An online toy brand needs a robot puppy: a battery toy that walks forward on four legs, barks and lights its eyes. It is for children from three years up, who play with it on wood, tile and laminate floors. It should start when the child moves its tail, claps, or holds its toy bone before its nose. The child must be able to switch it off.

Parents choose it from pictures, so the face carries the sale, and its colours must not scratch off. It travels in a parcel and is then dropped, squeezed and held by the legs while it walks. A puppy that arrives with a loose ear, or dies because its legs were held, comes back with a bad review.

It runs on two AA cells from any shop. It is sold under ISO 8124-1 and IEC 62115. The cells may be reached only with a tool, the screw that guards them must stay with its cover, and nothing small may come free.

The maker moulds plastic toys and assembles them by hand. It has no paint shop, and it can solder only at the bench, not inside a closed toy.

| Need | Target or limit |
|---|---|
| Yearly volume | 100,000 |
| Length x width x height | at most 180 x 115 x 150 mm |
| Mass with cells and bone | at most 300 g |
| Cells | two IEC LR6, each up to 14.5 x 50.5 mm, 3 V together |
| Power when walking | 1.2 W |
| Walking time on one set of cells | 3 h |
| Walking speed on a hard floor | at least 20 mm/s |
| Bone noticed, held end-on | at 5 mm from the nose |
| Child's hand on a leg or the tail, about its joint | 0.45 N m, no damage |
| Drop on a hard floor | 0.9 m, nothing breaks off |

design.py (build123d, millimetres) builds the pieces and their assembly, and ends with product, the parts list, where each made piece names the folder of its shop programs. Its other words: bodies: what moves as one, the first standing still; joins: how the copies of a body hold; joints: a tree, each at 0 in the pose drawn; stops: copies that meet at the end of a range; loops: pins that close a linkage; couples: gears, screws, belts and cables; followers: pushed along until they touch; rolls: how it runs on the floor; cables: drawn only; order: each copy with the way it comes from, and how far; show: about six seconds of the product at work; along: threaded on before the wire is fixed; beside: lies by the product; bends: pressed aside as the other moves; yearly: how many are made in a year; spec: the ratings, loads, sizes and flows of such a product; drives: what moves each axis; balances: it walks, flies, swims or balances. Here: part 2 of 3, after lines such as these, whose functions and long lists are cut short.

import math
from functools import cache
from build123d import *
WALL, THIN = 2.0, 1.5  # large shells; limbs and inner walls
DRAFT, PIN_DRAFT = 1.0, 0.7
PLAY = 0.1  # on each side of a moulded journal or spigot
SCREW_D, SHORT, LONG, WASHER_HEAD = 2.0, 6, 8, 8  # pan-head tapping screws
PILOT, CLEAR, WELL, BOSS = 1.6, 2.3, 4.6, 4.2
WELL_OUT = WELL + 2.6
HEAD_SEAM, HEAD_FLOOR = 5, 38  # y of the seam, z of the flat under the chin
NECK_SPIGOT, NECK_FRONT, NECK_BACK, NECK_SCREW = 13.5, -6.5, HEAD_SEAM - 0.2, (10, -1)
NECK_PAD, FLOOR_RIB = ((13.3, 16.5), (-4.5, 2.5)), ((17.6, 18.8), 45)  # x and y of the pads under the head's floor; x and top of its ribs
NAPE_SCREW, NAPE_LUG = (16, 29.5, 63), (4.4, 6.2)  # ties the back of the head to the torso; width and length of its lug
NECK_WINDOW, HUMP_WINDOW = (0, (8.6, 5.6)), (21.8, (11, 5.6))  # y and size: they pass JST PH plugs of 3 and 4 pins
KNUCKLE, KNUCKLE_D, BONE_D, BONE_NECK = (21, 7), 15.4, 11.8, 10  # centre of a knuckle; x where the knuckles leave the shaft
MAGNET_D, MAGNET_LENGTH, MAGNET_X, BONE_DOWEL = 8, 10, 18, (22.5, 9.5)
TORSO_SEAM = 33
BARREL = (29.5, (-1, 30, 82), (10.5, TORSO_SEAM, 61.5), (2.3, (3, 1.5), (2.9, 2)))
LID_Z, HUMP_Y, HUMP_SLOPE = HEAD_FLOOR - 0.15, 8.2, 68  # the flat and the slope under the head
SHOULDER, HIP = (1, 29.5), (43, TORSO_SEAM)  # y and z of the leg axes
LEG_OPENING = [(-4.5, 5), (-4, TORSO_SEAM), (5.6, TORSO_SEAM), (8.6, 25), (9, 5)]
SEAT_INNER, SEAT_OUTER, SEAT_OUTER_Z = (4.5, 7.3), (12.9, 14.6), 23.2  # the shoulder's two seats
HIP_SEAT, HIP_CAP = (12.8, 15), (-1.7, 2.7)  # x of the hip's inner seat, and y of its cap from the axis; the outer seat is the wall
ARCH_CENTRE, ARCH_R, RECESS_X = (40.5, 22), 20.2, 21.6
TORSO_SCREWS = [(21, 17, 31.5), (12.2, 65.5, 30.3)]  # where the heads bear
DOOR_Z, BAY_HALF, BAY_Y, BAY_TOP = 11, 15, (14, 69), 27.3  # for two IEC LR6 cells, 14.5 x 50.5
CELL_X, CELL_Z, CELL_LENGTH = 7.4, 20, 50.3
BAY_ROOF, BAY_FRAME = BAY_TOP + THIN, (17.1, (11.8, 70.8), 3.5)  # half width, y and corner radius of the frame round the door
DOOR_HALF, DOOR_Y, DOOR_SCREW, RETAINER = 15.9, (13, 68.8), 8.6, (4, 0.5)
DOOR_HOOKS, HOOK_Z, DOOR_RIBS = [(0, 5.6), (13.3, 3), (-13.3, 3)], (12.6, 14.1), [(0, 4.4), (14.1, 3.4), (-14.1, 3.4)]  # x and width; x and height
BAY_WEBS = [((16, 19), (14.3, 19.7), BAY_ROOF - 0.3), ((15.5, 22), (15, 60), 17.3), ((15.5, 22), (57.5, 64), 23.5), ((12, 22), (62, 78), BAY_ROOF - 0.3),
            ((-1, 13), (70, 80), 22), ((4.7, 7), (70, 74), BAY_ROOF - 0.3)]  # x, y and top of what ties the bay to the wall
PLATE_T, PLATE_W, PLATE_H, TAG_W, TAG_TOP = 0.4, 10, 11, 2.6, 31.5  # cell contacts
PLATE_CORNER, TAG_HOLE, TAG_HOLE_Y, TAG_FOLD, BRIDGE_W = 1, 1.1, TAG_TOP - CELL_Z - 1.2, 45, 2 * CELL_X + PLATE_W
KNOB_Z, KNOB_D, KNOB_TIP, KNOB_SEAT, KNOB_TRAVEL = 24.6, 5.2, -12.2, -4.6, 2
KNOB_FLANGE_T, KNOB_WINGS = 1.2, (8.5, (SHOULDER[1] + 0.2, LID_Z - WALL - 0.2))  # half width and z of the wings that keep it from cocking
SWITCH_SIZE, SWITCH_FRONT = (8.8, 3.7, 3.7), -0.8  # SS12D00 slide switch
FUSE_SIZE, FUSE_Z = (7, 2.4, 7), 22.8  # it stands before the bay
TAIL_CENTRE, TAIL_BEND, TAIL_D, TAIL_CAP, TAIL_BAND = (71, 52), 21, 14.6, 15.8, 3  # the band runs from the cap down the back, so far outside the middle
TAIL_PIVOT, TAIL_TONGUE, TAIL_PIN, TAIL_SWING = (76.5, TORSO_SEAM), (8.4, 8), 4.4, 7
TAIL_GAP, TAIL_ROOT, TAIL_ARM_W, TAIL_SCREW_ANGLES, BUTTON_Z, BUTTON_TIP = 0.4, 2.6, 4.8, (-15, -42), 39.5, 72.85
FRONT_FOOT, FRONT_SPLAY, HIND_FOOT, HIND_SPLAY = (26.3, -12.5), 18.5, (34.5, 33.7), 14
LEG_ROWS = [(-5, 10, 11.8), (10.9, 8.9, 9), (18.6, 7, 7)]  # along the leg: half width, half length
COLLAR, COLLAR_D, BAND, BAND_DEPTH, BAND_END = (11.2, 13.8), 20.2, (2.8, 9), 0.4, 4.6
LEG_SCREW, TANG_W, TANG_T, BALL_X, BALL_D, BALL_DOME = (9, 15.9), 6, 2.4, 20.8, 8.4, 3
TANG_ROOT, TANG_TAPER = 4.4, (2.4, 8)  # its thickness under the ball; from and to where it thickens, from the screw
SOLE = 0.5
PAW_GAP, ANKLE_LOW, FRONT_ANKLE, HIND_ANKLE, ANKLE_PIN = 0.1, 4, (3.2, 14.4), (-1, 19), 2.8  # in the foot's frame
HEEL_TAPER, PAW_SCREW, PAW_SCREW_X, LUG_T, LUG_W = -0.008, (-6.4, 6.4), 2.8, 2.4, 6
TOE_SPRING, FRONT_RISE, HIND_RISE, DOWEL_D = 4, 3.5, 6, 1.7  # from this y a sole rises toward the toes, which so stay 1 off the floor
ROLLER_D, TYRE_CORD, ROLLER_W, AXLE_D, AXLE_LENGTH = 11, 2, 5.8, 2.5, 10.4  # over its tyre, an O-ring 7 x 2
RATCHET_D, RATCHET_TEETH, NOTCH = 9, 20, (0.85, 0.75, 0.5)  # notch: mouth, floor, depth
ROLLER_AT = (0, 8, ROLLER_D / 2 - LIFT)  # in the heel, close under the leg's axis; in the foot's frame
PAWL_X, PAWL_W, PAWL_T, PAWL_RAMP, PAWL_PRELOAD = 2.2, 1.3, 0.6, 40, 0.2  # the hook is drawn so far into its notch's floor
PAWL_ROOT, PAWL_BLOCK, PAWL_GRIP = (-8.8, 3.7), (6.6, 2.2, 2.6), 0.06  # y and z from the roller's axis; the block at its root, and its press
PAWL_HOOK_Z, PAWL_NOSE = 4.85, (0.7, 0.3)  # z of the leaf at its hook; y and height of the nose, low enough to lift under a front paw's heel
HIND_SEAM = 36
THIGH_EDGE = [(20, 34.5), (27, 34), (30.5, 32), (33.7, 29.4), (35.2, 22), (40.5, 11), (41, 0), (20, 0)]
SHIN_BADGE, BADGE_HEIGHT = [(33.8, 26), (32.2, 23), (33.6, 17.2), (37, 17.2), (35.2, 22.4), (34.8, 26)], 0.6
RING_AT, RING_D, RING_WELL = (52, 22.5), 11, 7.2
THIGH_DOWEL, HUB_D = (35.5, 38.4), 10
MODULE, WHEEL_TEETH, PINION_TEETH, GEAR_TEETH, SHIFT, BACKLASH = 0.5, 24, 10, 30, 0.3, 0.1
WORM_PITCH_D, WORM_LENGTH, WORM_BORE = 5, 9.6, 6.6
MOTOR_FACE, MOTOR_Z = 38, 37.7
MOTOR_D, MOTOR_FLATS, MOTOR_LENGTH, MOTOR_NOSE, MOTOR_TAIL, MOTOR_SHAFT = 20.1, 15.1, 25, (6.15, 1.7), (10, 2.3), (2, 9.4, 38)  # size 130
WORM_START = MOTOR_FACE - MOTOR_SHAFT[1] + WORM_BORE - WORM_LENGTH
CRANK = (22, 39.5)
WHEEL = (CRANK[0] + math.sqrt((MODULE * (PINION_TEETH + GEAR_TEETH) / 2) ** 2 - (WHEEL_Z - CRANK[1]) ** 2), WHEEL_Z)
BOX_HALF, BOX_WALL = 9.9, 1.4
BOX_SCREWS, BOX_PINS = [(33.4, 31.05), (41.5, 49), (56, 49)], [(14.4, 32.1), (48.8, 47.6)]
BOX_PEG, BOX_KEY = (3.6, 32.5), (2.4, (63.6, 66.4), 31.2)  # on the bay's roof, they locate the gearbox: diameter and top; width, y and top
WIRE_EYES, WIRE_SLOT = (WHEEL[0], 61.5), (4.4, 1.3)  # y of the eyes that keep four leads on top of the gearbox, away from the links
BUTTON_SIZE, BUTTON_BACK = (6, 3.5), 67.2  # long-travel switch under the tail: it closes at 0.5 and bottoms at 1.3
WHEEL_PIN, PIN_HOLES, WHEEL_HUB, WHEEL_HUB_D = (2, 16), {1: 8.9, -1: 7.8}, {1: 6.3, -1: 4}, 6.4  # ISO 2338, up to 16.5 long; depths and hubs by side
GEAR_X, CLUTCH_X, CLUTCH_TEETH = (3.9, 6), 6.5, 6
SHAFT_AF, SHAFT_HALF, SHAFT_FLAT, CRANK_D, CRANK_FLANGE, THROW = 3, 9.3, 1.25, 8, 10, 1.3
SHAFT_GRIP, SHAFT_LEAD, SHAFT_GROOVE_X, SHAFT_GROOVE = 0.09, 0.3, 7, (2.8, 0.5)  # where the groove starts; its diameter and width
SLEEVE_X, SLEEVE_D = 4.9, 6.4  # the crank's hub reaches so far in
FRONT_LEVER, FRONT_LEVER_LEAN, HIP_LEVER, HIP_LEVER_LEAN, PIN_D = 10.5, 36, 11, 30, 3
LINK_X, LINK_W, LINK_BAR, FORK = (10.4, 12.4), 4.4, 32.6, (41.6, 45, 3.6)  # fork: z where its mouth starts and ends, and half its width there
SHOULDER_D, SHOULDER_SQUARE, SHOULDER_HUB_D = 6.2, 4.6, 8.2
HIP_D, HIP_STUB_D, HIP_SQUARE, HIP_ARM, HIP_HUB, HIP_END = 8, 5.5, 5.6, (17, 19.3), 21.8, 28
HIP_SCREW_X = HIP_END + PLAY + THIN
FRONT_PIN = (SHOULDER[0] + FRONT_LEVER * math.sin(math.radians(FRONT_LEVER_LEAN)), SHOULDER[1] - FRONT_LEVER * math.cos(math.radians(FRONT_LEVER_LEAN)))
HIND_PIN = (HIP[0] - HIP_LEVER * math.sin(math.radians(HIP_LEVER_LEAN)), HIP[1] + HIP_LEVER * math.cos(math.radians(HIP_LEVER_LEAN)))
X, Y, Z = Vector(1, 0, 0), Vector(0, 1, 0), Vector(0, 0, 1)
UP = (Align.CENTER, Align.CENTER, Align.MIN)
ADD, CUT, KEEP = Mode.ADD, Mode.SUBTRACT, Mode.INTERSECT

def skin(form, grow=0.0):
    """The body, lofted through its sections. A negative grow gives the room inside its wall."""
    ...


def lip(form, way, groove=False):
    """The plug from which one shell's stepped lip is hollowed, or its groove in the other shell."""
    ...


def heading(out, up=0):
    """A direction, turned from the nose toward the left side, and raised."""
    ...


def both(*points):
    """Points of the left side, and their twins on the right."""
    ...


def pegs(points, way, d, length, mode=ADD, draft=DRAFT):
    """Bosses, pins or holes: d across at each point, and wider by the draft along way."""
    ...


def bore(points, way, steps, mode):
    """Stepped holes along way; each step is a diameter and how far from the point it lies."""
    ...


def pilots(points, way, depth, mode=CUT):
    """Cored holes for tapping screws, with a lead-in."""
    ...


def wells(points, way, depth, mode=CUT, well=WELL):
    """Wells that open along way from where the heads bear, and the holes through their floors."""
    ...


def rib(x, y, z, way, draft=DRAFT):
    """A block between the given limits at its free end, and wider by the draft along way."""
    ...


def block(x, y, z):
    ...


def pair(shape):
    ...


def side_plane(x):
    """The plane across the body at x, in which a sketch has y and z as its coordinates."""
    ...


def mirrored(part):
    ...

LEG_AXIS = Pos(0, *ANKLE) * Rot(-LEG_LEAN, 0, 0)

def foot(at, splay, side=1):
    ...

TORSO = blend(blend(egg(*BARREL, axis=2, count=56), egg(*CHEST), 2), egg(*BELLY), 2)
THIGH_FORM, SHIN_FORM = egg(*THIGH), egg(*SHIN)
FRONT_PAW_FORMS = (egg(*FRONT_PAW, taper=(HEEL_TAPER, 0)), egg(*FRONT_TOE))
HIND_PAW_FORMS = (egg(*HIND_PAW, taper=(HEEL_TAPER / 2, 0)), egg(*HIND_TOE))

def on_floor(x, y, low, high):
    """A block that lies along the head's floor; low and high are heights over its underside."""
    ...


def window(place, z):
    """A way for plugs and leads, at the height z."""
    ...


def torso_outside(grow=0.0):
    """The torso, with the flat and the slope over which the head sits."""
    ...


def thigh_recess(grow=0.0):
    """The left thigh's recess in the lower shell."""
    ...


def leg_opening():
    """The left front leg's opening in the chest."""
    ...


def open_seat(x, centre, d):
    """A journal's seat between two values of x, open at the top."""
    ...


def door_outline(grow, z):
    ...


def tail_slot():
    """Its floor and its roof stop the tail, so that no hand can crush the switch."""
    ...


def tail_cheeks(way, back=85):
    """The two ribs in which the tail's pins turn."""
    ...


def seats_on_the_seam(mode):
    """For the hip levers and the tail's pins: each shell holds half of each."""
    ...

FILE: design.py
def make_lower_shell():
    """Holds the cells, the switch and the seats of all four legs."""
    wall_x, door_top = BAY_HALF + THIN, DOOR_Z + THIN
    switch_back, switch_floor = SWITCH_FRONT + SWITCH_SIZE[1], KNOB_Z - SWITCH_SIZE[2] / 2
    frame_x, frame_y, frame_r = BAY_FRAME
    front_screw, rear_screw = TORSO_SCREWS
    with BuildPart() as leg_wall:  # closes the chest behind the leg
        (top_y, top_z), (knee_y, knee_z), (foot_y, foot_z) = LEG_OPENING[2:]
        with BuildSketch(side_plane(SEAT_OUTER[0] - 1)):
            Polygon((top_y - 1, top_z), (knee_y - 1, knee_z), (foot_y - 1, foot_z), (foot_y + THIN, foot_z), (knee_y + THIN, knee_z), (top_y + WALL, top_z), align=None)
        extrude(amount=18)
        add(rib((SEAT_OUTER[0] + 0.05, 30), (0, 12), (top_z, foot_z), -Z, draft=1.3 * DRAFT), mode=KEEP)
    with BuildPart() as room:
        add(skin(TORSO, -WALL))
        with BuildPart(mode=CUT):
            add(pair(thigh_recess(WALL)))
            add(pair(rib(SEAT_INNER, (SHOULDER[0] - 4.2, SHOULDER[0] + 5), (SHOULDER[1], 5), -Z, draft=0.5)))
            add(pair(rib(SEAT_OUTER, (-9, 9), (TORSO_SEAM, SEAT_OUTER_Z - 0.5), -Z, draft=0.5)))
            add(pair(leg_wall.part))
            add(rib((-6.5, 6.5), (-12, KNOB_SEAT + 0.1), (KNOB_Z + 3.8, 15), -Z))
            add(pair(rib((5.5, KNOB_WINGS[0] + KNOB_TRAVEL / 2), (-12, KNOB_SEAT - 0.05), (TORSO_SEAM - 0.3, KNOB_Z), -Z, draft=0.5)))  # before the knob's wings
            add(pair(rib((3.5, 5), (SWITCH_FRONT - 1.4, switch_back + 1.4), (KNOB_Z + 1, 5), -Z)))  # nest of the switch
            add(tail_cheeks(-1))
            pegs(both((*front_screw[:2], TORSO_SEAM)), -Z, WELL_OUT, 25)
            pegs([(0, DOOR_SCREW, door_top + 3.3)], -Z, WELL_OUT + 2.8, 8)
            pegs([(0, DOOR_SCREW, door_top + LONG + 2.2)], -Z, BOSS, LONG)
            add(rib((-wall_x, wall_x), (BAY_Y[0] - THIN, BAY_Y[1] + THIN), (BAY_ROOF, 5), -Z))
            pegs(both((*rear_screw[:2], rear_screw[2] + THIN)), -Z, WELL_OUT - 0.4, 3.5)
            for x, y, z in BAY_WEBS:
                add(pair(rib(x, y, (z, 5), -Z)))
            add(pair(rib((LINK_X[1] + 0.3, LINK_X[1] + 1.6), (22, 33), (LINK_BAR + 1.5, BAY_ROOF - 0.5), -Z)))  # guides of the links
            add(pair(rib(HIP_SEAT, (HIP[0] - 4.5, HIP[0] + 4.5), (TORSO_SEAM, BAY_ROOF - 0.5), -Z)))
            add(pair(rib((FUSE_SIZE[0] / 2 + 0.2, FUSE_SIZE[0] / 2 + 1.4), (BAY_Y[0] - THIN - FUSE_SIZE[1], BAY_Y[0] - 1), (FUSE_Z + 4, 5), -Z)))
            add(pair(rib((3, 8), (BAY_Y[0] + 4, BAY_Y[0] + 12), (BAY_ROOF + 0.7, BAY_ROOF - 0.5), -Z)))  # pads under the gearbox
    with BuildPart() as pilot:  # sets the gearbox's place: a peg under the cranks, and a key behind the motor
        (peg_d, peg_top), (key_w, key_y, key_top) = BOX_PEG, BOX_KEY
        pegs([(0, CRANK[0], peg_top)], -Z, peg_d - 0.05, peg_top - BAY_ROOF + 0.5, draft=0.5)
        chamfer(pilot.edges().sort_by(Axis.Z)[-1], 0.8)
        add(rib((-key_w / 2, key_w / 2), key_y, (key_top, BAY_ROOF - 0.5), -Z, draft=0.5))
        chamfer(pilot.edges().filter_by(Axis.Y).group_by(Axis.Z)[-1], 0.6)
    with BuildPart() as bay:
        add(rib((-BAY_HALF, BAY_HALF), BAY_Y, (BAY_TOP, 5), -Z))
        add(rib((-0.6, 0.6), (BAY_Y[0] + 6, BAY_Y[1] - 6), (CELL_Z + 4, 30), Z), mode=CUT)
        for y, edges in ((BAY_Y[0], (CELL_X - PLATE_W / 2, CELL_X + PLATE_W / 2)), (BAY_Y[1], (CELL_X + PLATE_W / 2,))):
            inward = 1 if y == BAY_Y[0] else -1
            for x in edges:  # lips that hold the contacts
                add(pair(rib((x - 0.9, x + 1.1) if x > CELL_X else (x - 1.1, x + 0.9), (y - inward, y + inward * 1.3), (CELL_Z - 3, 30), Z)), mode=CUT)
        for x, width, y, inward in ((CELL_X, PLATE_W, BAY_Y[0], 1), (-CELL_X, PLATE_W, BAY_Y[0], 1), (0, BRIDGE_W, BAY_Y[1], -1)):
            lean = (BAY_TOP - 5) * math.tan(math.radians(DRAFT))
            with BuildSketch(side_plane(x)):  # slots of the contacts
                Polygon(*[(y + inward * gap, z) for gap, z in ((0, BAY_TOP), (-lean, 5), (PLATE_T + lean, 5), (PLATE_T + 0.05, BAY_TOP))][::inward], align=None)
            extrude(amount=width / 2, both=True)
    with BuildPart() as shell:
        with BuildSketch(Plane((0, sum(frame_y) / 2, DOOR_Z))):
            RectangleRounded(2 * frame_x, frame_y[1] - frame_y[0], frame_r)
        extrude(amount=BAY_TOP - DOOR_Z - 1, taper=-PIN_DRAFT)
        add(skin(TORSO))
        add(block((-40, 40), (-20, 100), (DOOR_Z, TORSO_SEAM)), mode=KEEP)
        add(lip(TORSO, Z))
        add(room.part, mode=CUT)
        add(pilot.part)
        add(pair(leg_opening()), mode=CUT)
        with BuildPart(mode=CUT):
            add(block((-4.6, 4.6), (KNOB_SEAT, SWITCH_FRONT - 1.6), (KNOB_Z - 3, KNOB_Z + 5)))
            add([bay.part, block((-SWITCH_SIZE[0] / 2 - 0.05, SWITCH_SIZE[0] / 2 + 0.05), (SWITCH_FRONT - 0.05, switch_back + 0.05), (switch_floor, KNOB_Z + 2))])
            extrude(door_outline(0.2, door_top), amount=-5)
            pegs([(0, DOOR_SCREW, door_top + 1.8)], -Z, WELL_OUT + 0.3, 2)
            pegs([(0, DOOR_SCREW, door_top + 1.8 + RETAINER[1])], -Z, RETAINER[0] + 0.3, 1)
            pilots([(0, DOOR_SCREW, door_top + 1.8 + RETAINER[1])], Z, LONG - 1.3, ADD)
            for x, width in DOOR_HOOKS:
                add(block((x - width / 2 - 0.3, x + width / 2 + 0.3), (BAY_Y[1] - 1, BAY_Y[1] + 15), (HOOK_Z[0] - 0.05, HOOK_Z[1] + 0.5)))
            for x, y in ((CELL_X, BAY_Y[0]), (-CELL_X, BAY_Y[0]), (0, BAY_Y[1] - 1.1)):  # ways for the contacts' tags
                add(block((x - TAG_W / 2 - 0.4, x + TAG_W / 2 + 0.4), (y, y + 1.1), (BAY_TOP - 1, 32)))
            add([*pair(thigh_recess()), tail_slot()])
            add(pair(open_seat((SEAT_INNER[0] - 0.4, SEAT_OUTER[1] + 1), SHOULDER, SHOULDER_D)))
            seats_on_the_seam(ADD)
            add(pair(block((HIP_ARM[1], RECESS_X + 1), [HIP[0] + side * (HIP_D / 2 + 2 * PLAY) for side in (1, -1)], (TORSO_SEAM, TORSO_SEAM + 2))))
            wells(both(*TORSO_SCREWS), -Z, 22, ADD)
            with BuildSketch(Plane((0, KNOB_SEAT + 1, KNOB_Z), x_dir=X, z_dir=-Y)):
                SlotCenterToCenter(KNOB_TRAVEL + 0.4, KNOB_D + 0.3)
            extrude(amount=8, taper=-1)
    return shell.part


def make_upper_shell():
    """Closes the seats of legs and tail, holds the gearbox down and carries the head."""
    front_screw, rear_screw = TORSO_SCREWS
    bosses = both((*front_screw[:2], TORSO_SEAM), (*rear_screw[:2], rear_screw[2] + 2 * THIN))
    with BuildPart() as room:
        add(torso_outside(-WALL))
        with BuildPart(mode=CUT):
            add(pair(rib((RECESS_X - WALL, RECESS_X - 0.2), (22, 70), (TORSO_SEAM, 60), Z)))
            add(pair(rib((4.5, 9), (WHEEL[0] - 0.7, WHEEL[0] + 0.7), (WHEEL[1] + gear_room(WHEEL_TEETH) + BOX_WALL, 70), Z)))
            add(pair(rib((HIP_SEAT[0] + 0.1, HIP_SEAT[1] - 0.1), [HIP[0] + y for y in HIP_CAP], (TORSO_SEAM + 0.6, 65), Z, draft=0.5)))
            add(tail_cheeks(1))
            pegs(bosses, Z, BOSS, 22)
    with BuildPart() as caps:  # over the journals; the shoulder's inner cap also guides the knob's wing from behind
        add(rib((SEAT_INNER[0] + 0.2, SEAT_INNER[1] - 0.1), (KNOB_SEAT + KNOB_FLANGE_T + 3 * PLAY, SHOULDER[0] + 2.8), (SHOULDER[1] + 0.6, LID_Z - 1), Z))
        add(rib((SEAT_OUTER[0] + 0.1, SEAT_OUTER[1] - 0.1), (SHOULDER[0] - 2.8, SHOULDER[0] + 2.8), (SHOULDER[1] + 1.6, LID_Z - 1), Z))
        pegs([(0, *SHOULDER)], X, SHOULDER_D + 2 * PLAY, 16, CUT, draft=0)
    x, y, z = NAPE_SCREW
    lug_back, (lug_w, lug_length) = y - THIN - 0.05, NAPE_LUG
    with BuildPart() as lug:  # inside the head
        add(rib((x - lug_w / 2, x + lug_w / 2), (lug_back - lug_length, lug_back), (z + lug_w / 2, z - 8), -Z, draft=0.5))
        chamfer(lug.edges().group_by(Axis.Z)[-1], 0.6)
        add(skin(TORSO, -WALL / 2), mode=CUT)
    with BuildPart() as shell:
        add(torso_outside())
        add(block((-40, 40), (-20, 100), (TORSO_SEAM, 70)), mode=KEEP)
        with BuildPart(mode=CUT):
            add(lip(TORSO, Z, groove=True))
            add(tail_cheeks(1, TAIL_PIVOT[0] + 2.1), mode=CUT)
            pegs(bosses, Z, BOSS, 22, CUT)
        add(room.part, mode=CUT)
        add([*pair(caps.part), *pair(lug.part), *pair(on_floor(*NECK_PAD, -1, -0.02))])
        with BuildPart(mode=CUT):
            add(block((-18, 18), (NECK_PAD[1][1] + 0.3, HEAD_SEAM + 2), (LID_Z - 0.5, LID_Z + 1)))  # clears the gate of the rear head shell
            add(block((-NECK_SPIGOT - 0.2, NECK_SPIGOT + 0.2), (NECK_FRONT, HEAD_SEAM), (LID_Z, LID_Z + 1)))
            add(tail_slot())
            pegs([(RECESS_X, *ARCH_CENTRE)], X, 2 * ARCH_R, 12, draft=0)
            pegs([(-RECESS_X, *ARCH_CENTRE)], -X, 2 * ARCH_R, 12, draft=0)
            for side in (1, -1):
                pegs([(side * (SEAT_OUTER[1] + 0.1), *SHOULDER)], X * side, BALL_D + 0.5, 10, draft=0)
            seats_on_the_seam(ADD)
            pilots(bosses, Z, 9, ADD)
            pegs(both((*NECK_SCREW, LID_Z)), -Z, CLEAR, WALL + 0.1, draft=0)
            pilots(both((x, lug_back + 0.05, z)), -Y, SHORT - THIN + 0.6, ADD)
            extrude(window(NECK_WINDOW, LID_Z), amount=-WALL - 0.1)
            extrude(window(HUMP_WINDOW, BARREL[2][2] + 1), amount=-WALL - 3)
    return shell.part


def make_battery_door():
    """Hooks in at the rear and is screwed at the front. Its ribs and hooks lie in the valleys beside the cells"""
    rear, top = DOOR_Y[1], DOOR_Z + THIN
    with BuildPart() as door:
        extrude(door_outline(0, DOOR_Z), amount=THIN)
        pegs([(0, DOOR_SCREW, top + 1.8)], -Z, WELL_OUT - 0.2, 1.8)
        wells([(0, DOOR_SCREW, top + 0.3)], -Z, 3)
        for x, width in DOOR_HOOKS:
            add(block((x - width / 2, x + width / 2), (rear - 2.2, rear), (top, HOOK_Z[1])))
            add(block((x - width / 2, x + width / 2), (rear, BAY_FRAME[1][1] - 0.3), HOOK_Z))
        for x, height in DOOR_RIBS:
            add(rib((x - 0.55, x + 0.55), (BAY_Y[0] + 3, rear - 1.8), (top + height, top), -Z))
        with BuildSketch(Plane.XY.offset(top)):  # cradles under the cells
            with Locations((0, 28), (0, 55)):
                Rectangle(2 * DOOR_RIBS[1][0], 1.2)
        extrude(amount=1.6)
        pegs(both((CELL_X, BAY_Y[0] + 8, CELL_Z)), Y, 14.7, 40, CUT, draft=0)
    return door.part


def make_knob():
    """The power knob in the chest; its fork moves the slide switch. Its axis is y."""
    front, back = KNOB_SEAT + PLAY, KNOB_SEAT + PLAY + KNOB_FLANGE_T
    half, (low, high) = KNOB_WINGS[0], (z - KNOB_Z for z in KNOB_WINGS[1])
    with BuildPart() as knob:
        with BuildSketch(Plane.XZ.offset(-back)):  # flange and wings behind the wall
            with Locations((0, -KNOB_D / 2 - PLAY)):
                RectangleRounded(KNOB_D + 1, high, 1, align=(Align.CENTER, Align.MIN))
            with Locations((0, low)):
                Rectangle(2 * half, high - low, align=(Align.CENTER, Align.MIN))
        extrude(amount=KNOB_FLANGE_T)
        chamfer(knob.edges().group_by(Axis.Z)[-1].sort_by(Axis.Y)[-1], 0.5)
        pegs([(0, front, 0)], -Y, KNOB_D, front - KNOB_TIP, draft=-DRAFT)
        fillet(knob.edges().sort_by(Axis.Y)[0], 2.3)
        add(pair(block((0.8, 2.2), (back, SWITCH_FRONT - 0.3), (-1.8, 1.8))))
        pegs([(0, back, 0)], -Y, 1.6, 7.2, CUT, draft=-DRAFT)
    return knob.part


def tail_point(angle, radius=TAIL_BEND):
    return (TAIL_CENTRE[0] + radius * math.cos(math.radians(angle)), TAIL_CENTRE[1] + radius * math.sin(math.radians(angle)))


def rump(gap, side):
    """The room that the tail leaves for the torso."""
    return Pos(0, BARREL[1][2] + gap, 0) * Rot(0, 0, side * DRAFT) * block((-10, 10), (-30, 0), (10, 48))


def tail_tube(d, start=12):
    with BuildPart() as tube:
        with BuildSketch(Plane((0, *tail_point(start)), x_dir=heading(180, start), z_dir=heading(180, start - 90))):
            Circle(d / 2)
        revolve(axis=Axis((0, *TAIL_CENTRE), -X), revolution_arc=85 + start)
    return tube.part


@cache
def tail_half(side):
    """Side 1 has the bosses and -1 the screws' wells"""
    screws, tip = [(0, *tail_point(angle)) for angle in TAIL_SCREW_ANGLES], Plane((0, *tail_point(-1)), x_dir=Y, z_dir=heading(180, 72))
    (width, height), dowel = TAIL_TONGUE, (0, TAIL_PIVOT[0] + 1.5, TAIL_PIVOT[1])
    with BuildPart() as room:
        add(tail_tube(TAIL_D - 2 * THIN, start=0))
        with Locations(tip):
            Sphere(TAIL_CAP / 2 - THIN - 0.3)
        add(rump(TAIL_GAP + TAIL_ROOT, side), mode=CUT)
        pegs(screws, X * side, BOSS if side > 0 else WELL_OUT, 9, CUT)
    with BuildPart() as band:
        add(tail_tube(TAIL_CAP - 0.3))
        pegs([(0, *TAIL_CENTRE)], X * side, 2 * (TAIL_BEND + TAIL_BAND), 10, CUT, draft=2)
        add(block((0, 20 * side), (60, 110), (15, 70)), mode=KEEP)
    with BuildPart() as tail:
        add([tail_tube(TAIL_D), band.part])
        add(tip * block((-12, 12), (-12, 12), (-1, 12)), mode=CUT)
        with BuildSketch(Plane(tip.location * Rot(90, 0, 0))):
            with BuildLine():
                Polyline((0, TAIL_CAP / 2), (0, -1), (TAIL_CAP / 2, -1), (TAIL_CAP / 2, 0))
                RadiusArc((0, TAIL_CAP / 2), (TAIL_CAP / 2, 0), TAIL_CAP / 2)
            make_face()
        revolve(axis=Axis(tip.origin, tip.z_dir))
        add(rump(TAIL_GAP, side), mode=CUT)
        with BuildSketch(side_plane(0)):  # tongue
            with Locations(TAIL_PIVOT):
                Circle(height / 2)
                Rectangle(7, height, align=(Align.MIN, Align.CENTER))
        extrude(amount=side * width / 2, taper=0.5)
        with BuildSketch(side_plane(0)):  # the arm that presses the switch
            Polygon((BUTTON_TIP, BUTTON_Z + 1.3), (BUTTON_TIP, TAIL_PIVOT[1] + 1), (TAIL_PIVOT[0] + 1.5, TAIL_PIVOT[1] + 1), (BUTTON_TIP + 1.8, BUTTON_Z + 1.3), align=None)
        extrude(amount=TAIL_ARM_W / 2, both=True)
        pegs([(0, *TAIL_PIVOT)], X * side, TAIL_PIN, width / 2 + 2.8, draft=0)
        add(room.part, mode=CUT)
        add(block((0, 20 * side), (60, 110), (15, 70)), mode=KEEP)
        if side > 0:
            pilots(screws, X, 5.3)
            pegs([dowel], -X, 2.6, 2, draft=-3)
        else:
            wells([Vector(p) - X * THIN for p in screws], -X, 9)
            pegs([dowel], -X, 2.7, 2.4, CUT, draft=0)
    return tail.part


def make_left_tail_half():
    return tail_half(1)


def make_right_tail_half():
    return tail_half(-1)


# ================================================================ legs, each built as the left one
SHOULDER_IN_FOOT = (foot(FRONT_FOOT, FRONT_SPLAY).inverse() * Pos(BALL_X - 0.5, *SHOULDER)).position
TANG_WAY = Vector(0, SHOULDER_IN_FOOT.Y - LEG_SCREW[0], SHOULDER_IN_FOOT.Z - LEG_SCREW[1]).normalized()


def square_plane(x, axis, lean):
    """The plane of a driving square, which faces the body's middle."""
    return Plane(Pos(x, *axis) * Rot(lean, 0, 0) * Rot(0, -90, 0))


def leg_cone(side, grow=0.0):
    """The front leg's cone, in the foot's frame; its top falls away to one side."""
    *lower, (top, width, length) = LEG_ROWS
    rims = [Wire([Edge.make_ellipse(b + grow, a + grow, Plane((0, 0, s), x_dir=Y))]) for s, a, b in (*lower, (top + grow, width, length))]
    return LEG_AXIS * Solid.make_loft([*rims[:-1], rims[-1].rotate(Axis((0, 0, top + grow), Y), side * 1.5 * DRAFT)], ruled=True)


@cache
def paw_outside(forms, grow=0.0):
    """The pad, and the middle toe that stands out of it."""
    with BuildPart() as paw:
        add([skin(form, grow) for form in forms])
    return paw.part


def tang(grow=0.0):
    """The shoulder's tang, in the foot's frame: flat at the screw, and thick where it leaves the ball"""
    swell, (start, end) = (TANG_ROOT - TANG_T) / 2, TANG_TAPER
    flank = [(0, -6), (0, start), (swell + grow, end), (swell + grow, 25)]
    with BuildPart() as blade:
        with BuildSketch(side_plane(-TANG_T / 2)):
            SlotArc(Edge.make_line(LEG_SCREW, (SHOULDER_IN_FOOT.Y, SHOULDER_IN_FOOT.Z)), TANG_W + 2 * grow)
        extrude(amount=TANG_ROOT, both=True)
        with BuildSketch(Plane((0, *LEG_SCREW), x_dir=X, z_dir=X.cross(TANG_WAY))):
            Polygon(*flank, *((-TANG_T - x, s) for x, s in reversed(flank)), align=None)
        extrude(amount=TANG_W, both=True, mode=KEEP)
    return blade.part


def ankle_lug(pin, grow=0.0):
    """The lug that rises from the outer half of a paw into its leg"""
    with BuildPart() as lug:
        with BuildSketch(side_plane(-grow)):
            SlotArc(Edge.make_line(pin, (pin[0], pin[1] - 4.5)), LUG_W + 10 * grow)
        extrude(amount=LUG_T + 2 * grow)
    return lug.part


@cache
def front_leg_half(side):
    """Side 1 is the outer half, with the boss; -1 the inner one, with the screw's well."""
    seat = (0 if side > 0 else -TANG_T, *LEG_SCREW)
    with BuildPart() as room:
        add(leg_cone(side, -THIN))
        pegs([seat], X * side, BOSS if side > 0 else WELL_OUT, 12, CUT)
        pegs([(LUG_T + 0.05 if side > 0 else -0.05, *FRONT_ANKLE)], X * side, ANKLE_PIN + 2.2, 12, CUT)
    with BuildPart() as band:
        add(LEG_AXIS * block((-15, 15), (-15, BAND_END), BAND))
        add(leg_cone(side, -BAND_DEPTH), mode=CUT)
    with BuildPart() as collar:
        with BuildSketch(Plane(LEG_AXIS * side_plane(0).location)) as ring:
            Polygon((0, COLLAR[0] - 0.6), (COLLAR_D / 2, COLLAR[0]), (COLLAR_D / 2, COLLAR[1]), (0, COLLAR[1] + 0.6), align=None)
            fillet(ring.vertices().group_by(Axis.X)[-1], 0.5)
        revolve(axis=Axis.Z.located(LEG_AXIS))
    with BuildPart() as leg:
        add([leg_cone(side), collar.part])
        add(band.part, mode=CUT)
        with Locations(LEG_AXIS * Pos(0, -0.6, LEG_ROWS[-1][0] - 0.4) * Rot(0, side * 1.5 * DRAFT, 0)):  # neck under the shoulder's ball
            Cone(4.6, 4.3, 3, align=UP, rotation=(0, 0, 90))
        add(room.part, mode=CUT)
        add(block((-20, 20), (-20, 40), (-10, ANKLE_LOW)), mode=CUT)
        add(paw_outside(FRONT_PAW_FORMS, PAW_GAP), mode=CUT)
        add(tang(PLAY), mode=CUT)
        pegs([SHOULDER_IN_FOOT - X * side], X * side, BALL_D + 1.3, 11, CUT, draft=1.5)
        add(block((0, 20 * side), (-20, 40), (0, 40)), mode=KEEP)
        if side > 0:
            pilots([seat], X, 6)
            pegs([(-THIN, *FRONT_ANKLE)], X, ANKLE_PIN - 0.1, LUG_T + THIN + 1)
        else:
            pegs([(-4.5, *FRONT_ANKLE)], X, ANKLE_PIN - 0.1, 4.5, CUT)
            wells([Vector(seat) - X * THIN], -X, 9)
    return leg.part

@cache
def shoulder_stub():
    """The stub that enters the chest: square, journal, ball and the tang for the leg."""
    with BuildPart() as shoulder:
        with BuildSketch(Plane((0, *SHOULDER))):
            with BuildLine():
                Polyline((BALL_X + BALL_DOME, 0), (SEAT_OUTER[1] + 0.35, 0), (SEAT_OUTER[1] + 0.35, BALL_D / 2 - 0.15), (BALL_X, BALL_D / 2))
                EllipticalCenterArc((BALL_X, 0), BALL_DOME, BALL_D / 2, start_angle=0, arc_size=90)
            make_face()
        revolve(axis=Axis((0, *SHOULDER), X))
        pegs([(SEAT_OUTER[0] - 0.2, *SHOULDER)], X, SHOULDER_D, 2.6, draft=0)
        with BuildSketch(square_plane(SEAT_OUTER[0] - 0.2, SHOULDER, FRONT_LEVER_LEAN)):
            RectangleRounded(SHOULDER_SQUARE, SHOULDER_SQUARE, 0.5)
        extrude(amount=SEAT_OUTER[0] - SEAT_INNER[1] - 0.6, taper=DRAFT)
        add(foot(FRONT_FOOT, FRONT_SPLAY) * tang())
        hole = (foot(FRONT_FOOT, FRONT_SPLAY) * Pos(-TANG_T / 2, *LEG_SCREW)).position
        pegs([hole - X * 3], X, 3.1, 6, CUT, draft=0)
        pilots([(SEAT_INNER[1] + 0.4, *SHOULDER)], X, 13.5)
    return shoulder.part


@cache
def hind_leg_outside(grow=0.0):
    """The shin, and the thigh's plate that steps over it."""
    with BuildPart() as leg:
        add(skin(THIGH_FORM, grow))
        with BuildSketch(side_plane(HIND_SEAM)):
            Polygon(*((y - grow, z - grow * (z > 0)) for y, z in THIGH_EDGE), align=None)
        extrude(amount=20, both=True, taper=-DRAFT, mode=CUT)
        add(skin(SHIN_FORM, grow))
    return leg.part


@cache
def hind_leg_half(side):
    """Side -1 is the inner half, which is screwed on the hip's square and carries the ankle's pin; 1 the outer one, with the ringed well of the screw that closes the leg."""
    ring_seat, dowel = (HIND_SEAM, *RING_AT), (HIND_SEAM, *THIGH_DOWEL)
    with BuildPart() as ring:
        with BuildSketch(Plane((0, *RING_AT))):
            Polygon((HIND_SEAM, 0), (HIND_SEAM, RING_D / 2 - 0.6), (39, RING_D / 2), (50, RING_D / 2 - 0.1), (50, 0), align=None)
        revolve(axis=Axis((0, *RING_AT), X))
        add(skin(THIGH_FORM, 1.2), mode=KEEP)
    place = foot(HIND_FOOT, HIND_SPLAY)
    ankle = (place * Pos(LUG_T / 2, *HIND_ANKLE)).position
    with BuildPart() as post:  # beside the paw's lug
        pegs([ankle], X * side, ANKLE_PIN + (2.4 if side > 0 else 1.4), 12)
        add(place * ankle_lug(HIND_ANKLE, 0.05), mode=CUT)
    with BuildPart() as room:
        add(hind_leg_outside(-THIN))
        with BuildPart(mode=CUT):
            add(post.part)
            pegs([dowel], X * side, BOSS, 12)
            if side < 0:
                pegs([ring_seat], -X, BOSS + 0.4, 12)
    with BuildPart() as badge:
        with BuildSketch(side_plane(HIND_SEAM + 4)):
            Polygon(*SHIN_BADGE, align=None)
        extrude(amount=10)
        add(skin(SHIN_FORM, BADGE_HEIGHT), mode=KEEP)
    with BuildPart() as leg:
        add([hind_leg_outside(), badge.part] if side > 0 else hind_leg_outside())
        add(room.part, mode=CUT)
        add(block((HIND_SEAM, HIND_SEAM + 20 * side), (15, 70), (0, 50)), mode=KEEP)
        add(block((20, 50), (15, 70), (-5, ANKLE_LOW)), mode=CUT)
        add(place * paw_outside(HIND_PAW_FORMS, PAW_GAP), mode=CUT)
        if side > 0:
            add(ring.part)
            wells([Vector(ring_seat) + X * THIN], X, 12, well=RING_WELL)
            bore([ankle], X, [(ANKLE_PIN + 0.7, 0), (ANKLE_PIN + 0.7, 1.3), (ANKLE_PIN + 0.12, 2.1), (ANKLE_PIN + 0.05, 5.2)], CUT)
            bore([dowel], X, [(DOWEL_D + 0.7, 0), (DOWEL_D + 0.1, 0.3), (DOWEL_D + 0.05, 2.6)], CUT)
        else:
            with BuildSketch(Plane((0, *HIP))):  # hub
                Polygon((HIP_HUB, 0), (HIP_HUB, HUB_D / 2), (HIP_END - 1, HUB_D / 2 + 0.1), (HIP_SCREW_X, HUB_D / 2 + 0.05), (HIP_SCREW_X, 0), align=None)
            revolve(axis=Axis((0, *HIP), X))
            with BuildSketch(square_plane(HIP_END + PLAY, HIP, HIP_LEVER_LEAN)):
                RectangleRounded(HIP_SQUARE + 0.05, HIP_SQUARE + 0.05, 0.5)
            extrude(amount=7, taper=-1, mode=CUT)
            pegs([(HIP_SCREW_X, *HIP)], -X, CLEAR, 2, CUT, draft=0)
            pilots([ring_seat], -X, LONG - THIN + 0.6)
            pegs([ankle - X * 2], X, ANKLE_PIN, 6.7, draft=-0.5)
            pegs([dowel], X, DOWEL_D, 2.2, draft=-3)
    return leg.part


def track(hind):
    """The frame of a roller in its left paw: it runs straight ahead, though the paw is turned outward."""
    return Pos(*ROLLER_AT) * Rot(0, 0, -(HIND_SPLAY if hind else FRONT_SPLAY))


def toe_spring(hind, side, lift):
    """What lies under the rising front of a sole, or under its floor inside."""
    return Pos(0, TOE_SPRING, SOLE + lift) * Rot(-(HIND_RISE if hind else FRONT_RISE), -side * DRAFT, 0) * block((-20, 20), (-28, 7), (-8, -0.13))


def pawl_pocket(frame, side):
    """The seat of the pawl's block in one half of a paw, open toward the seam; and the window for its arm."""
    (length, width, height), (y, z) = PAWL_BLOCK, PAWL_ROOT
    corners = [(frame * Pos(PAWL_X + a * (length / 2 + PLAY), y - width / 2 + b * (width / 2 + 0.04), 0)).position for a in (1, -1) for b in (1, -1)]
    middle, level = sum(corners, Vector()) / 4, ROLLER_AT[2] + z
    ring = [(p.X - side * shift, p.Y) for p in corners for shift in (0, 10)]
    with BuildPart() as pocket:
        with BuildSketch(Plane.XY.offset(level)):
            make_hull([Edge.make_line(a, b) for a, b in zip(ring[::2], ring[1::2])])
        extrude(amount=(height - PAWL_GRIP) / 2, both=True)
        add(block((-1.9, 1.3), (middle.Y, middle.Y + 6), (level - 0.9, level + height / 2 + 0.3)))
        add(rib((8.3 * side, 0), (middle.Y - side * 0.9 - 0.7, middle.Y - side * 0.9 + 0.7), (level - 0.9, level + 0.9), -X * side))  # cores the seat
    return pocket.part


@cache
def paw_half(hind, side):
    """Half a paw in its foot's frame. Side 1 is the outer half, with the boss; -1 the inner one, with the screw's well."""
    forms, ankle, out = (HIND_PAW_FORMS if hind else FRONT_PAW_FORMS), (HIND_ANKLE if hind else FRONT_ANKLE), X * side
    frame = track(hind)
    centre, root = frame.position, (frame * Pos(PAWL_X, *PAWL_ROOT)).position
    axle = [(frame * Pos(side * width / 2, 0, 0)).position for width in (ROLLER_W + 0.2, AXLE_LENGTH)]
    dowel = (forms[1].spans[1][0] + 3, SOLE + 4.3)
    with BuildPart() as roller_room:
        pegs([centre - X * 8], X, ROLLER_D + 0.6, 16, draft=0)
        add(frame * block((-side * 12, side * (ROLLER_W / 2 + 0.15)), (-12, 15), (-9, 9)), mode=KEEP)
    with BuildPart() as room:
        add(paw_outside(forms, -THIN))
        with BuildPart(mode=CUT):
            add([rib((-side, 16 * side), (-25, 25), (-6, SOLE + THIN), out), toe_spring(hind, side, THIN)])
            pegs([(0, *PAW_SCREW)], out, BOSS if side > 0 else WELL_OUT - 0.2, 15)
            pegs([(0, *dowel)], out, BOSS - 0.2, 12)
            if side < 0:
                add(rib((0.5, -15), (PAW_SCREW[0] - 2.2, PAW_SCREW[0] + 2.2), (0, PAW_SCREW[1] - 2), out))
            add(rib((0, 15 * side), (min(p.Y for p in axle) - 2.5, max(p.Y for p in axle) + 2.5), (0, centre.Z + 2.6), out))  # seat of the axle
            add(rib((0, 15 * side), (PAW_SCREW[0] + 0.8, root.Y + 2.2), (root.Z - 2.6, root.Z + 2.6 if hind else 20), out))  # seat of the pawl
    with BuildPart() as paw:
        add(paw_outside(forms))
        if side > 0:
            add(ankle_lug(ankle))
        add(rib((16 * side, 0), (-25, 25), (SOLE + 0.15, 25), -out), mode=KEEP)
        add(toe_spring(hind, side, 0), mode=CUT)
        add(room.part, mode=CUT)
        with BuildPart(mode=CUT):
            add([roller_room.part, pawl_pocket(frame, side)])
            with BuildSketch(side_plane(0)):  # the slot that holds the slanted axle
                SlotArc(Edge.make_line(*((p.Y, p.Z) for p in axle)), AXLE_D + 3 * PLAY + 0.05)
            extrude(amount=side * (forms[0].spans[0][2] - 6.2), taper=PIN_DRAFT)
            if side > 0:
                pilots([(0, *PAW_SCREW)], X, 8, ADD)
                with BuildSketch(side_plane(0)):
                    with Locations(ankle):
                        SlotCenterToCenter(0.6 if hind else 0.1, ANKLE_PIN + 0.2)
                extrude(amount=LUG_T)
            else:
                wells([(-PAW_SCREW_X, *PAW_SCREW)], -X, 15, ADD)
                pegs([(0, *PAW_SCREW)], -X, CLEAR, PAW_SCREW_X, draft=0)
                pegs([(-2.4, *dowel)], X, DOWEL_D, 2.4)
        if side > 0:
            pegs([(0, *dowel)], -X, DOWEL_D, 1.8, draft=-5)
    return paw.part


def make_left_front_leg_outer():
    return front_leg_half(1)


def make_right_front_leg_outer():
    return mirrored(front_leg_half(1))


def make_left_front_leg_inner():
    return front_leg_half(-1)


def make_right_front_leg_inner():
    return mirrored(front_leg_half(-1))


def make_left_hind_leg_outer():
    return hind_leg_half(1)


def make_right_hind_leg_outer():
    return mirrored(hind_leg_half(1))


def make_left_hind_leg_inner():
    return hind_leg_half(-1)


def make_right_hind_leg_inner():
    return mirrored(hind_leg_half(-1))


def make_left_front_paw_outer():
    return paw_half(False, 1)


def make_right_front_paw_outer():
    return mirrored(paw_half(False, 1))


def make_left_front_paw_inner():
    return paw_half(False, -1)


def make_right_front_paw_inner():
    return mirrored(paw_half(False, -1))


def make_left_hind_paw_outer():
    return paw_half(True, 1)


def make_right_hind_paw_outer():
    return mirrored(paw_half(True, 1))


def make_left_hind_paw_inner():
    return paw_half(True, -1)


def make_right_hind_paw_inner():
    return mirrored(paw_half(True, -1))


def make_left_shoulder():
    return shoulder_stub()


def make_right_shoulder():
    return mirrored(shoulder_stub())


def make_roller():
    """The tyre sits between two ratchet wheels, which stay clear of the floor; it is alike both ways round. Its axis is z"""
    r, (mouth, floor, depth) = RATCHET_D / 2, NOTCH
    with BuildPart() as roller:
        with BuildSketch(Plane.XY.offset(TYRE_CORD / 2)):
            Circle(r)
            with PolarLocations(r, RATCHET_TEETH):
                Polygon((0, mouth / 2), (-depth, floor / 2), (-depth, -floor / 2), (0, -mouth / 2), align=None, mode=CUT)
        extrude(amount=(ROLLER_W - TYRE_CORD) / 2)
        mirror(about=Plane.XY)
        Cylinder(ROLLER_D / 2 - TYRE_CORD + 0.1, TYRE_CORD)  # stretches the tyre by 3%
        with BuildSketch(Plane.XZ):  # cores the hub
            Polygon((AXLE_D / 2, 0.6), (2.4, 0.6), (2.5, ROLLER_W / 2), (AXLE_D / 2, ROLLER_W / 2), align=None)
            mirror(about=Plane.XZ)
        revolve(axis=Axis.Z, mode=CUT)
        Cylinder(AXLE_D / 2, AXLE_LENGTH)
        chamfer([roller.edges().sort_by(Axis.Z)[k] for k in (0, -1)], 0.5)
    return roller.part


def make_pawl():
    """A nylon leaf with a hook: the teeth lift it as the roller runs forward, and pull on it backward. Drawn round the roller's axis, x"""
    (root_y, root_z), (nose_y, nose), (length, width, height) = PAWL_ROOT, PAWL_NOSE, PAWL_BLOCK
    catch, low, land = 0.05 - NOTCH[0] / 2, RATCHET_D / 2 - NOTCH[2] - PAWL_PRELOAD, 0.2
    with BuildPart() as pawl:
        with Locations((0, root_y - width / 2, root_z)):
            Box(length, width, height)
        chamfer(pawl.edges().filter_by(Axis.X, reverse=True), 0.3)
        with BuildSketch(side_plane(0)):
            Polygon((root_y, root_z - PAWL_T / 2), (catch, PAWL_HOOK_Z - PAWL_T / 2), (catch, PAWL_HOOK_Z + PAWL_T / 2), (root_y, root_z + PAWL_T / 2), align=None)
            ramp = low + (nose_y - catch - land) * math.tan(math.radians(PAWL_RAMP))
            Polygon((catch, low), (catch + land, low), (nose_y, ramp), (nose_y, ramp + nose), (catch, PAWL_HOOK_Z + PAWL_T / 2), align=None)
        extrude(amount=PAWL_W / 2, both=True)
    return pawl.part


# ================================================================ bone
def bone_outside(grow=0.0):
    """A shaft along x, with two knuckles at each end."""
    neck, ball, shaft = Vector(BONE_NECK, 0), KNUCKLE_D / 2 + grow, BONE_D / 2 + grow
    way = Vector(KNUCKLE) - neck
    with BuildPart() as knuckle:
        with BuildSketch(Plane(neck, x_dir=way, z_dir=Z)):
            with BuildLine():
                lean = math.asin((ball - shaft + 0.7) / way.length)
                touch = (way.length - ball * math.sin(lean), ball * math.cos(lean))
                Polyline((way.length + ball, 0), (0, 0), (0, (shaft - 0.7) / math.cos(lean)), touch)
                RadiusArc(touch, (way.length + ball, 0), ball)
            make_face()
        revolve(axis=Axis(neck, way))
    with BuildPart() as bone:
        with BuildSketch(Plane.XZ.rotated((180, 0, 0))):
            SlotCenterToCenter(2 * MAGNET_X - 1, 2 * shaft)
            split(bisect_by=Plane.XZ, keep=Keep.BOTTOM)
        revolve(axis=Axis.X)
        lower = knuckle.part.rotate(Axis(neck, way), -90)
        for lobe in (lower, lower.mirror(Plane.XZ)):
            add(pair(lobe))
    return bone.part


def make_bone_half():
    """Two of them, dowelled and welded ultrasonically all round, shut a magnet in at each end. It is drawn as welded, without its energy director"""
    x, y = BONE_DOWEL
    with BuildPart() as room:
        add(bone_outside(-THIN))
        with BuildPart(mode=CUT):
            add(pair(rib((MAGNET_X - MAGNET_D / 2 - 1.3, MAGNET_X + MAGNET_D / 2 + 1.3), (-MAGNET_LENGTH / 2 - 1.3, MAGNET_LENGTH / 2 + 1.3), (0, 9), Z)))
            pegs(both((x, y, 0), (x, -y, 0)), Z, BOSS - 0.4, 9)
    with BuildPart() as half:
        add(bone_outside())
        add(room.part, mode=CUT)
        add(block((-40, 40), (-20, 20), (0, 10)), mode=KEEP)
        pegs(both((MAGNET_X, -MAGNET_LENGTH / 2 - PLAY, 0)), Y, MAGNET_D + 2 * PLAY, MAGNET_LENGTH + 2 * PLAY, CUT, draft=0)
        pegs(both((x, -y, 0)), Z, DOWEL_D + 0.1, 2.4, CUT, draft=0)
        pegs(both((x, y, 0)), -Z, DOWEL_D, 1.8, draft=-5)
    return half.part


# ================================================================ drive: all of it
def gear_room(teeth):
    return MODULE * teeth / 2 + 1


def gear_face(plane, teeth, shift, thin, toward):
    """An involute gear of 20 degrees, its teeth thinned by thin, with a tooth at the angle toward."""
    pitch, angle = MODULE * teeth / 2, math.radians(20)
    base, tip, root = pitch * math.cos(angle), pitch + MODULE * (0.95 + shift), pitch - MODULE * (1.25 - shift)
    half = (MODULE * (math.pi / 2 + 2 * shift * math.tan(angle)) - thin) / 2 / pitch + math.tan(angle) - angle
    start = max(base, root)

    def point(radius, tooth, side):
        pressure = math.acos(min(base / radius, 1))
        turn = math.radians(toward) + 2 * math.pi * tooth / teeth + side * (half - math.tan(pressure) + pressure)
        return (radius * math.cos(turn), radius * math.sin(turn))

    with BuildSketch(plane) as gear:
        with BuildLine():
            for k in range(teeth):
                for side in (-1, 1):
                    ThreePointArc(*(point(radius, k, side) for radius in (start, (start + tip) / 2, tip)))
                Line(point(tip, k, -1), point(tip, k, 1))
                foot_points = [point(root, k, 1), point(root, k + 1, -1)] if root < base else []
                Polyline(point(start, k, 1), *foot_points, point(start, k + 1, -1))
        make_face()
    return gear.sketch


MESH = math.degrees(math.atan2(WHEEL[1] - CRANK[1], WHEEL[0] - CRANK[0]))


def make_worm():
    """Single start, right hand, pressed on the motor's knurled shaft until that bottoms. Its axis is z, from the free end."""
    lead, tip, root = math.pi * MODULE, WORM_PITCH_D / 2 + 0.9 * MODULE, WORM_PITCH_D / 2 - 1.2 * MODULE
    first = (WHEEL[0] - WORM_START) % lead - 2 * lead
    gap = [(r, lead / 4 + BACKLASH / 2 + (r - WORM_PITCH_D / 2) * math.tan(math.radians(20))) for r in (root, tip + 0.2)]
    with BuildPart() as turn:
        with BuildLine() as path:
            Helix(lead, lead, root)
        with BuildSketch(Plane.XZ):
            Polygon(*gap, *((r, -w) for r, w in reversed(gap)), align=None)
        sweep(path=path.line, is_frenet=True)
    with BuildPart() as worm:
        Cylinder(tip, WORM_LENGTH, align=UP, rotation=(0, 0, 45))
        for k in range(int((WORM_LENGTH - first) / lead) + 2):
            add(turn.part.translate((0, 0, first + k * lead)), mode=CUT)
        d = MOTOR_SHAFT[0] - 0.08
        bore([(0, 0, WORM_LENGTH)], -Z, [(d + 0.5, 0), (d, 0.4), (d, WORM_BORE)], CUT)
    return worm.part


def make_worm_wheel():
    """Worm wheel and pinion in one; it turns on a pin. Its axis is x."""
    with BuildPart() as wheel:
        extrude(gear_face(side_plane(0), WHEEL_TEETH, 0, 2 * BACKLASH, -90), amount=1.3, both=True)
        extrude(gear_face(side_plane(1.3), PINION_TEETH, SHIFT, BACKLASH / 2, MESH + 180), amount=WHEEL_HUB[1] - 1.3)
        pegs([(-WHEEL_HUB[-1], 0, 0)], X, WHEEL_HUB_D, WHEEL_HUB[-1] - 1.3)
        pegs([(-WHEEL_HUB[-1], 0, 0)], X, WHEEL_PIN[0] + 0.15, sum(WHEEL_HUB.values()), CUT, draft=0)
    return wheel.part


def clutch_ridges(mode):
    """The V teeth between gear and crank, which slip when a leg is held."""
    with BuildSketch(Plane.XY.offset(SLEEVE_D / 2 + (0.25 if mode == ADD else -0.1))) as vee:
        Polygon((CLUTCH_X + 0.1, -0.7), (CLUTCH_X + 0.1, 0.7), (CLUTCH_X - 0.5, 0.1), (CLUTCH_X - 0.5, -0.1), align=None)
    ridge = Solid.extrude(vee.sketch.face(), Z * (1.4 if mode == ADD else 2.3))
    add([ridge.rotate(Axis.X, 360 * k / CLUTCH_TEETH) for k in range(CLUTCH_TEETH)], mode=mode)


def make_clutch_gear():
    """Loose on the left crank's hub and the shaft; the spring presses its grooves on that crank's ridges. Its axis is x."""
    with BuildPart() as gear:
        extrude(gear_face(side_plane(GEAR_X[0]), GEAR_TEETH, -SHIFT, BACKLASH / 2, MESH + 180 / GEAR_TEETH), amount=GEAR_X[1] - GEAR_X[0])
        pegs([(GEAR_X[1], 0, 0)], X, CRANK_FLANGE, CLUTCH_X - GEAR_X[1], draft=0)
        clutch_ridges(CUT)
        pegs([(SLEEVE_X - PLAY, 0, 0)], X, SLEEVE_D + 1.5 * PLAY, 3, CUT, draft=0)
        pegs([(0, 0, 0)], X, SHAFT_AF / math.cos(math.radians(30)) + PLAY, 10, CUT, draft=0)
    return gear.part


def make_crank():
    """Runs in the gearbox's wall, on the hexagon shaft. Its axis is x, and its pin points outward."""
    inside, outside = BOX_HALF - BOX_WALL - 0.25, LINK_X[0] - 0.2
    with BuildPart() as crank:
        pegs([(CLUTCH_X, 0, 0)], X, CRANK_FLANGE, inside - CLUTCH_X, draft=0)
        pegs([(inside, 0, 0)], X, CRANK_D, outside - inside, draft=0)
        pegs([(outside, 0, THROW)], X, PIN_D, LINK_X[1] + 0.3 - outside, draft=0)
        chamfer(crank.edges().sort_by(Axis.X)[-1], 0.3)
        pegs([(SLEEVE_X, 0, 0)], X, SLEEVE_D, CLUTCH_X - SLEEVE_X, draft=0)
        clutch_ridges(ADD)
        extrude(shaft_section(Plane(side_plane(SLEEVE_X).location * Rot(0, 0, 90)), SHAFT_GRIP), amount=SHAFT_HALF - SLEEVE_X, mode=CUT)
        bore([(SLEEVE_X, 0, 0)], X, [(SHAFT_AF + 0.8, 0), (SHAFT_AF - 0.6, 0.7)], CUT)
    return crank.part


def shaft_section(plane, less=0.0):
    """A hexagon with one corner cut away, so that a crank goes on in one position only."""
    with BuildSketch(plane) as section:
        RegularPolygon((SHAFT_AF - less) / 2, 6, major_radius=False)
        split(bisect_by=Plane.YZ.offset(SHAFT_FLAT - less / 2), keep=Keep.BOTTOM)
    return section.sketch


def make_crank_shaft():
    """Drives and clocks the cranks; their nylon settles in the ring grooves and holds them against the spring."""
    corner, (groove_d, groove_w) = SHAFT_AF / 2 / math.cos(math.radians(30)), SHAFT_GROOVE
    with BuildPart() as shaft:
        extrude(shaft_section(side_plane(0)), amount=SHAFT_HALF, both=True)
        with BuildSketch():
            lead = corner + 0.5 - SHAFT_AF / 2 + SHAFT_LEAD
            Polygon((SHAFT_HALF, corner + 0.5 - lead), (SHAFT_HALF, corner + 0.5), (SHAFT_HALF - lead, corner + 0.5), align=None)
            with Locations((SHAFT_GROOVE_X, groove_d / 2)):
                Rectangle(groove_w, 1, align=Align.MIN)
            mirror(about=Plane.YZ)
        revolve(axis=Axis.X, mode=CUT)
    return shaft.part


def box_tops():
    """The heights of the floors of the two eyes."""
    return WHEEL[1] + gear_room(WHEEL_TEETH) + BOX_WALL + 0.15, MOTOR_Z + MOTOR_FLATS / 2 + BOX_WALL + 0.25


def gearbox_half(side):
    """Side 1 is the left half, with the bosses; -1 the right one, with the eyes for the screws. Both are drawn on the left."""
    bottom, top, back = MOTOR_Z - MOTOR_FLATS / 2 - 0.05, MOTOR_Z + MOTOR_FLATS / 2 + 0.05, MOTOR_FACE + MOTOR_LENGTH + 0.05
    bulkhead, inside, (button, button_t) = MOTOR_FACE - MOTOR_NOSE[1], BOX_HALF - BOX_WALL, BUTTON_SIZE
    lug_x, lug_y, lug_z = TORSO_SCREWS[1]
    (slot_w, slot_h), boss_end = WIRE_SLOT, back + MOTOR_TAIL[1] + 0.05
    with BuildPart() as half:
        for grow, depth, mode in ((BOX_WALL - 0.02, BOX_HALF, ADD), (0, inside, CUT)):
            if mode == CUT:  # cradle of the motor, the wall and pocket behind it for the tail's switch, and the lug for the torso's screw
                add(rib((7, 0), (bulkhead, back + 2.2), (bottom - 1.2, top + BOX_WALL), -X))
                add(rib((6.3, 0), (back + 1, BUTTON_BACK - 0.2), (MOTOR_Z - 6.2, MOTOR_Z + 6.4), -X))
                add(rib((4.4, 0), (back + 1, BUTTON_BACK + button_t + 1), (BUTTON_Z - 4.2, BUTTON_Z + 4.1), -X))
                add(rib((lug_x + 2.8, 0), (back + 0.2, lug_y + 2.4), (lug_z + THIN + 0.08, lug_z + 2 * THIN - 0.08), -X))
            for centre, teeth in ((CRANK, GEAR_TEETH), (WHEEL, WHEEL_TEETH)):
                pegs([(depth, *centre)], -X, 2 * (gear_room(teeth) + grow - 0.1), depth, mode)
            add(rib((depth, 0), (CRANK[0], bulkhead + grow - 0.1), (MOTOR_Z - 3.3 - 0.8 * grow, WHEEL[1] - 1), -X), mode=mode)
        add(rib((7.2, 0), (MOTOR_FACE, back), (bottom + 0.04, top - 0.04), -X), mode=CUT)
        add(block((7.2, 12), (MOTOR_FACE, back), (bottom + 0.04, top - 0.04)), mode=CUT)
        pegs([(inside + 0.5, *WHEEL)], -X, 4.6, inside + 0.3 - WHEEL_HUB[side], draft=-0.5)
        bore([(WHEEL_HUB[side] + 0.2, *WHEEL)], X, [(WHEEL_PIN[0] + 0.6, 0), (WHEEL_PIN[0] + 0.02, 0.3), (WHEEL_PIN[0] + 0.02, PIN_HOLES[side] - WHEEL_HUB[side] - 0.2)], CUT)
        pegs([(0, *CRANK)], X, CRANK_D + 2 * PLAY, 12, CUT, draft=0)
        pegs([(0, bulkhead - 1, MOTOR_Z)], Y, MOTOR_NOSE[0] + PLAY, 3, CUT, draft=0)
        pegs([(0, back - 1, MOTOR_Z)], Y, MOTOR_TAIL[0] + PLAY, boss_end - back + 1, CUT, draft=0)
        pegs([(0, back, MOTOR_Z)], Y, MOTOR_SHAFT[0] + 1, BUTTON_BACK - back, CUT, draft=0)  # the motor's shaft ends in here
        pegs([(0, CRANK[0], BAY_ROOF)], Z, BOX_PEG[0] + PLAY, 4, CUT, draft=0)
        add(block((0, BOX_KEY[0] / 2 + PLAY), (back - 0.5, BUTTON_BACK), (BAY_ROOF - 1, BOX_KEY[2] + 0.2)), mode=CUT)
        for y, z in zip(WIRE_EYES, box_tops()):
            add(rib((slot_w / 2 + 1.3, 0), (y - 1, y + 1), (z - 0.5, z + slot_h + 1.2), -X))
            add(block((0, slot_w / 2), (y - 1.5, y + 1.5), (z, z + slot_h)), mode=CUT)
        add(rib((button / 2 + 0.05, 0), (BUTTON_BACK - 0.03, BUTTON_BACK + button_t + 0.03), (BUTTON_Z - button / 2 - 0.03, BUTTON_Z + button / 2 + 0.03), -X), mode=CUT)
        add(block((0, 9), (BUTTON_BACK, BUTTON_BACK + 2.6), (BUTTON_Z - 2, BUTTON_Z + 2)), mode=CUT)
        pegs([(0, BUTTON_BACK + 1, BUTTON_Z)], Y, 3.6, 5, CUT, draft=0)
        with BuildSketch(Plane((lug_x + 3, lug_y, lug_z))):
            SlotCenterToCenter(6, CLEAR)
        extrude(amount=4, mode=CUT)
        for y, z in BOX_SCREWS:
            wall = bottom + 3.4 if z < MOTOR_Z else top + 1
            depth = SHORT - 0.5 if side > 0 else THIN
            pegs([(depth, y, z)], -X, BOSS, depth)
            add(rib((depth, 0), (y - 1.5, y + 1.5), (z, wall), -X))
        for y, z in BOX_PINS:
            pegs([(3.5, y, z)], -X, 3.8, 3.5)
        screws, pins = ([(0, *p) for p in points] for points in (BOX_SCREWS, BOX_PINS))
        if side > 0:
            pilots(screws, X, SHORT)
            pegs(pins, -X, 1.7, 1.8, draft=-5)
        else:
            pegs(screws, X, CLEAR, 2, CUT, draft=0)
            pegs(pins, X, 1.8, 2.2, CUT, draft=0)
    return half.part


def make_left_gearbox_half():
    return gearbox_half(1)


def make_right_gearbox_half():
    return mirrored(gearbox_half(-1))


def make_link():
    """Joins the two levers of one side; the crank's pin works in its fork, whose mouth finds it anywhere in the link's travel. Flat, across x."""
    riser, (throat, top, mouth), slot = SHOULDER[0] + 8.2, FORK, PIN_D / 2 + PLAY
    path = [FRONT_PIN, (riser, LINK_BAR - 2), (riser + 2.5, LINK_BAR), (CRANK[0] + 7, LINK_BAR), HIND_PIN]
    with BuildPart() as link:
        with BuildSketch(side_plane(0)):
            for a, b in zip(path, path[1:]):
                SlotArc(Edge.make_line(a, b), LINK_W)
            with Locations((CRANK[0], 0)):
                Polygon((-7, LINK_BAR), (7, LINK_BAR), (mouth + 1.4, top), (-mouth - 1.4, top), align=None)
                Polygon((-slot, throat), (slot, throat), (mouth, top), (-mouth, top), align=None, mode=CUT)
            with Locations((CRANK[0], CRANK[1] - THROW - 0.7 + 5)):
                SlotCenterToCenter(10, 2 * slot, rotation=90, mode=CUT)
            with Locations(FRONT_PIN, HIND_PIN):
                Circle(PIN_D / 2 + 1.4)
                Circle(PIN_D / 2 + PLAY, mode=CUT)
        extrude(amount=(LINK_X[1] - LINK_X[0]) / 2, both=True)
    return link.part


def make_front_lever():
    """Takes the shoulder's square. Its axis is x, and its arm points down."""
    arm, end = SEAT_INNER[1] + 0.2, SEAT_OUTER[0] - 0.2
    with BuildPart() as lever:
        with BuildSketch(side_plane(arm)):
            SlotArc(Edge.make_line((0, 0), (0, -FRONT_LEVER)), 5)
        extrude(amount=LINK_X[0] - 0.2 - arm)
        pegs([(end, 0, 0)], -X, SHOULDER_HUB_D - 0.2, end - arm)
        pegs([(SEAT_INNER[0] + 0.2, 0, 0)], X, SHOULDER_D, arm - SEAT_INNER[0] - 0.2, draft=0)
        pegs([(arm, 0, -FRONT_LEVER)], X, PIN_D, LINK_X[1] + 0.2 - arm, draft=0)
        chamfer(lever.edges().filter_by(GeomType.CIRCLE).filter_by(lambda e: abs(e.radius - PIN_D / 2) < 0.01).sort_by(Axis.X)[-1], 0.3)
        with BuildSketch(side_plane(end)):
            RectangleRounded(SHOULDER_SQUARE + 0.06, SHOULDER_SQUARE + 0.06, 0.5)
        extrude(amount=arm + 0.1 - end, taper=DRAFT, mode=CUT)
        pegs([(0, 0, 0)], X, CLEAR, end, CUT, draft=0)
    return lever.part
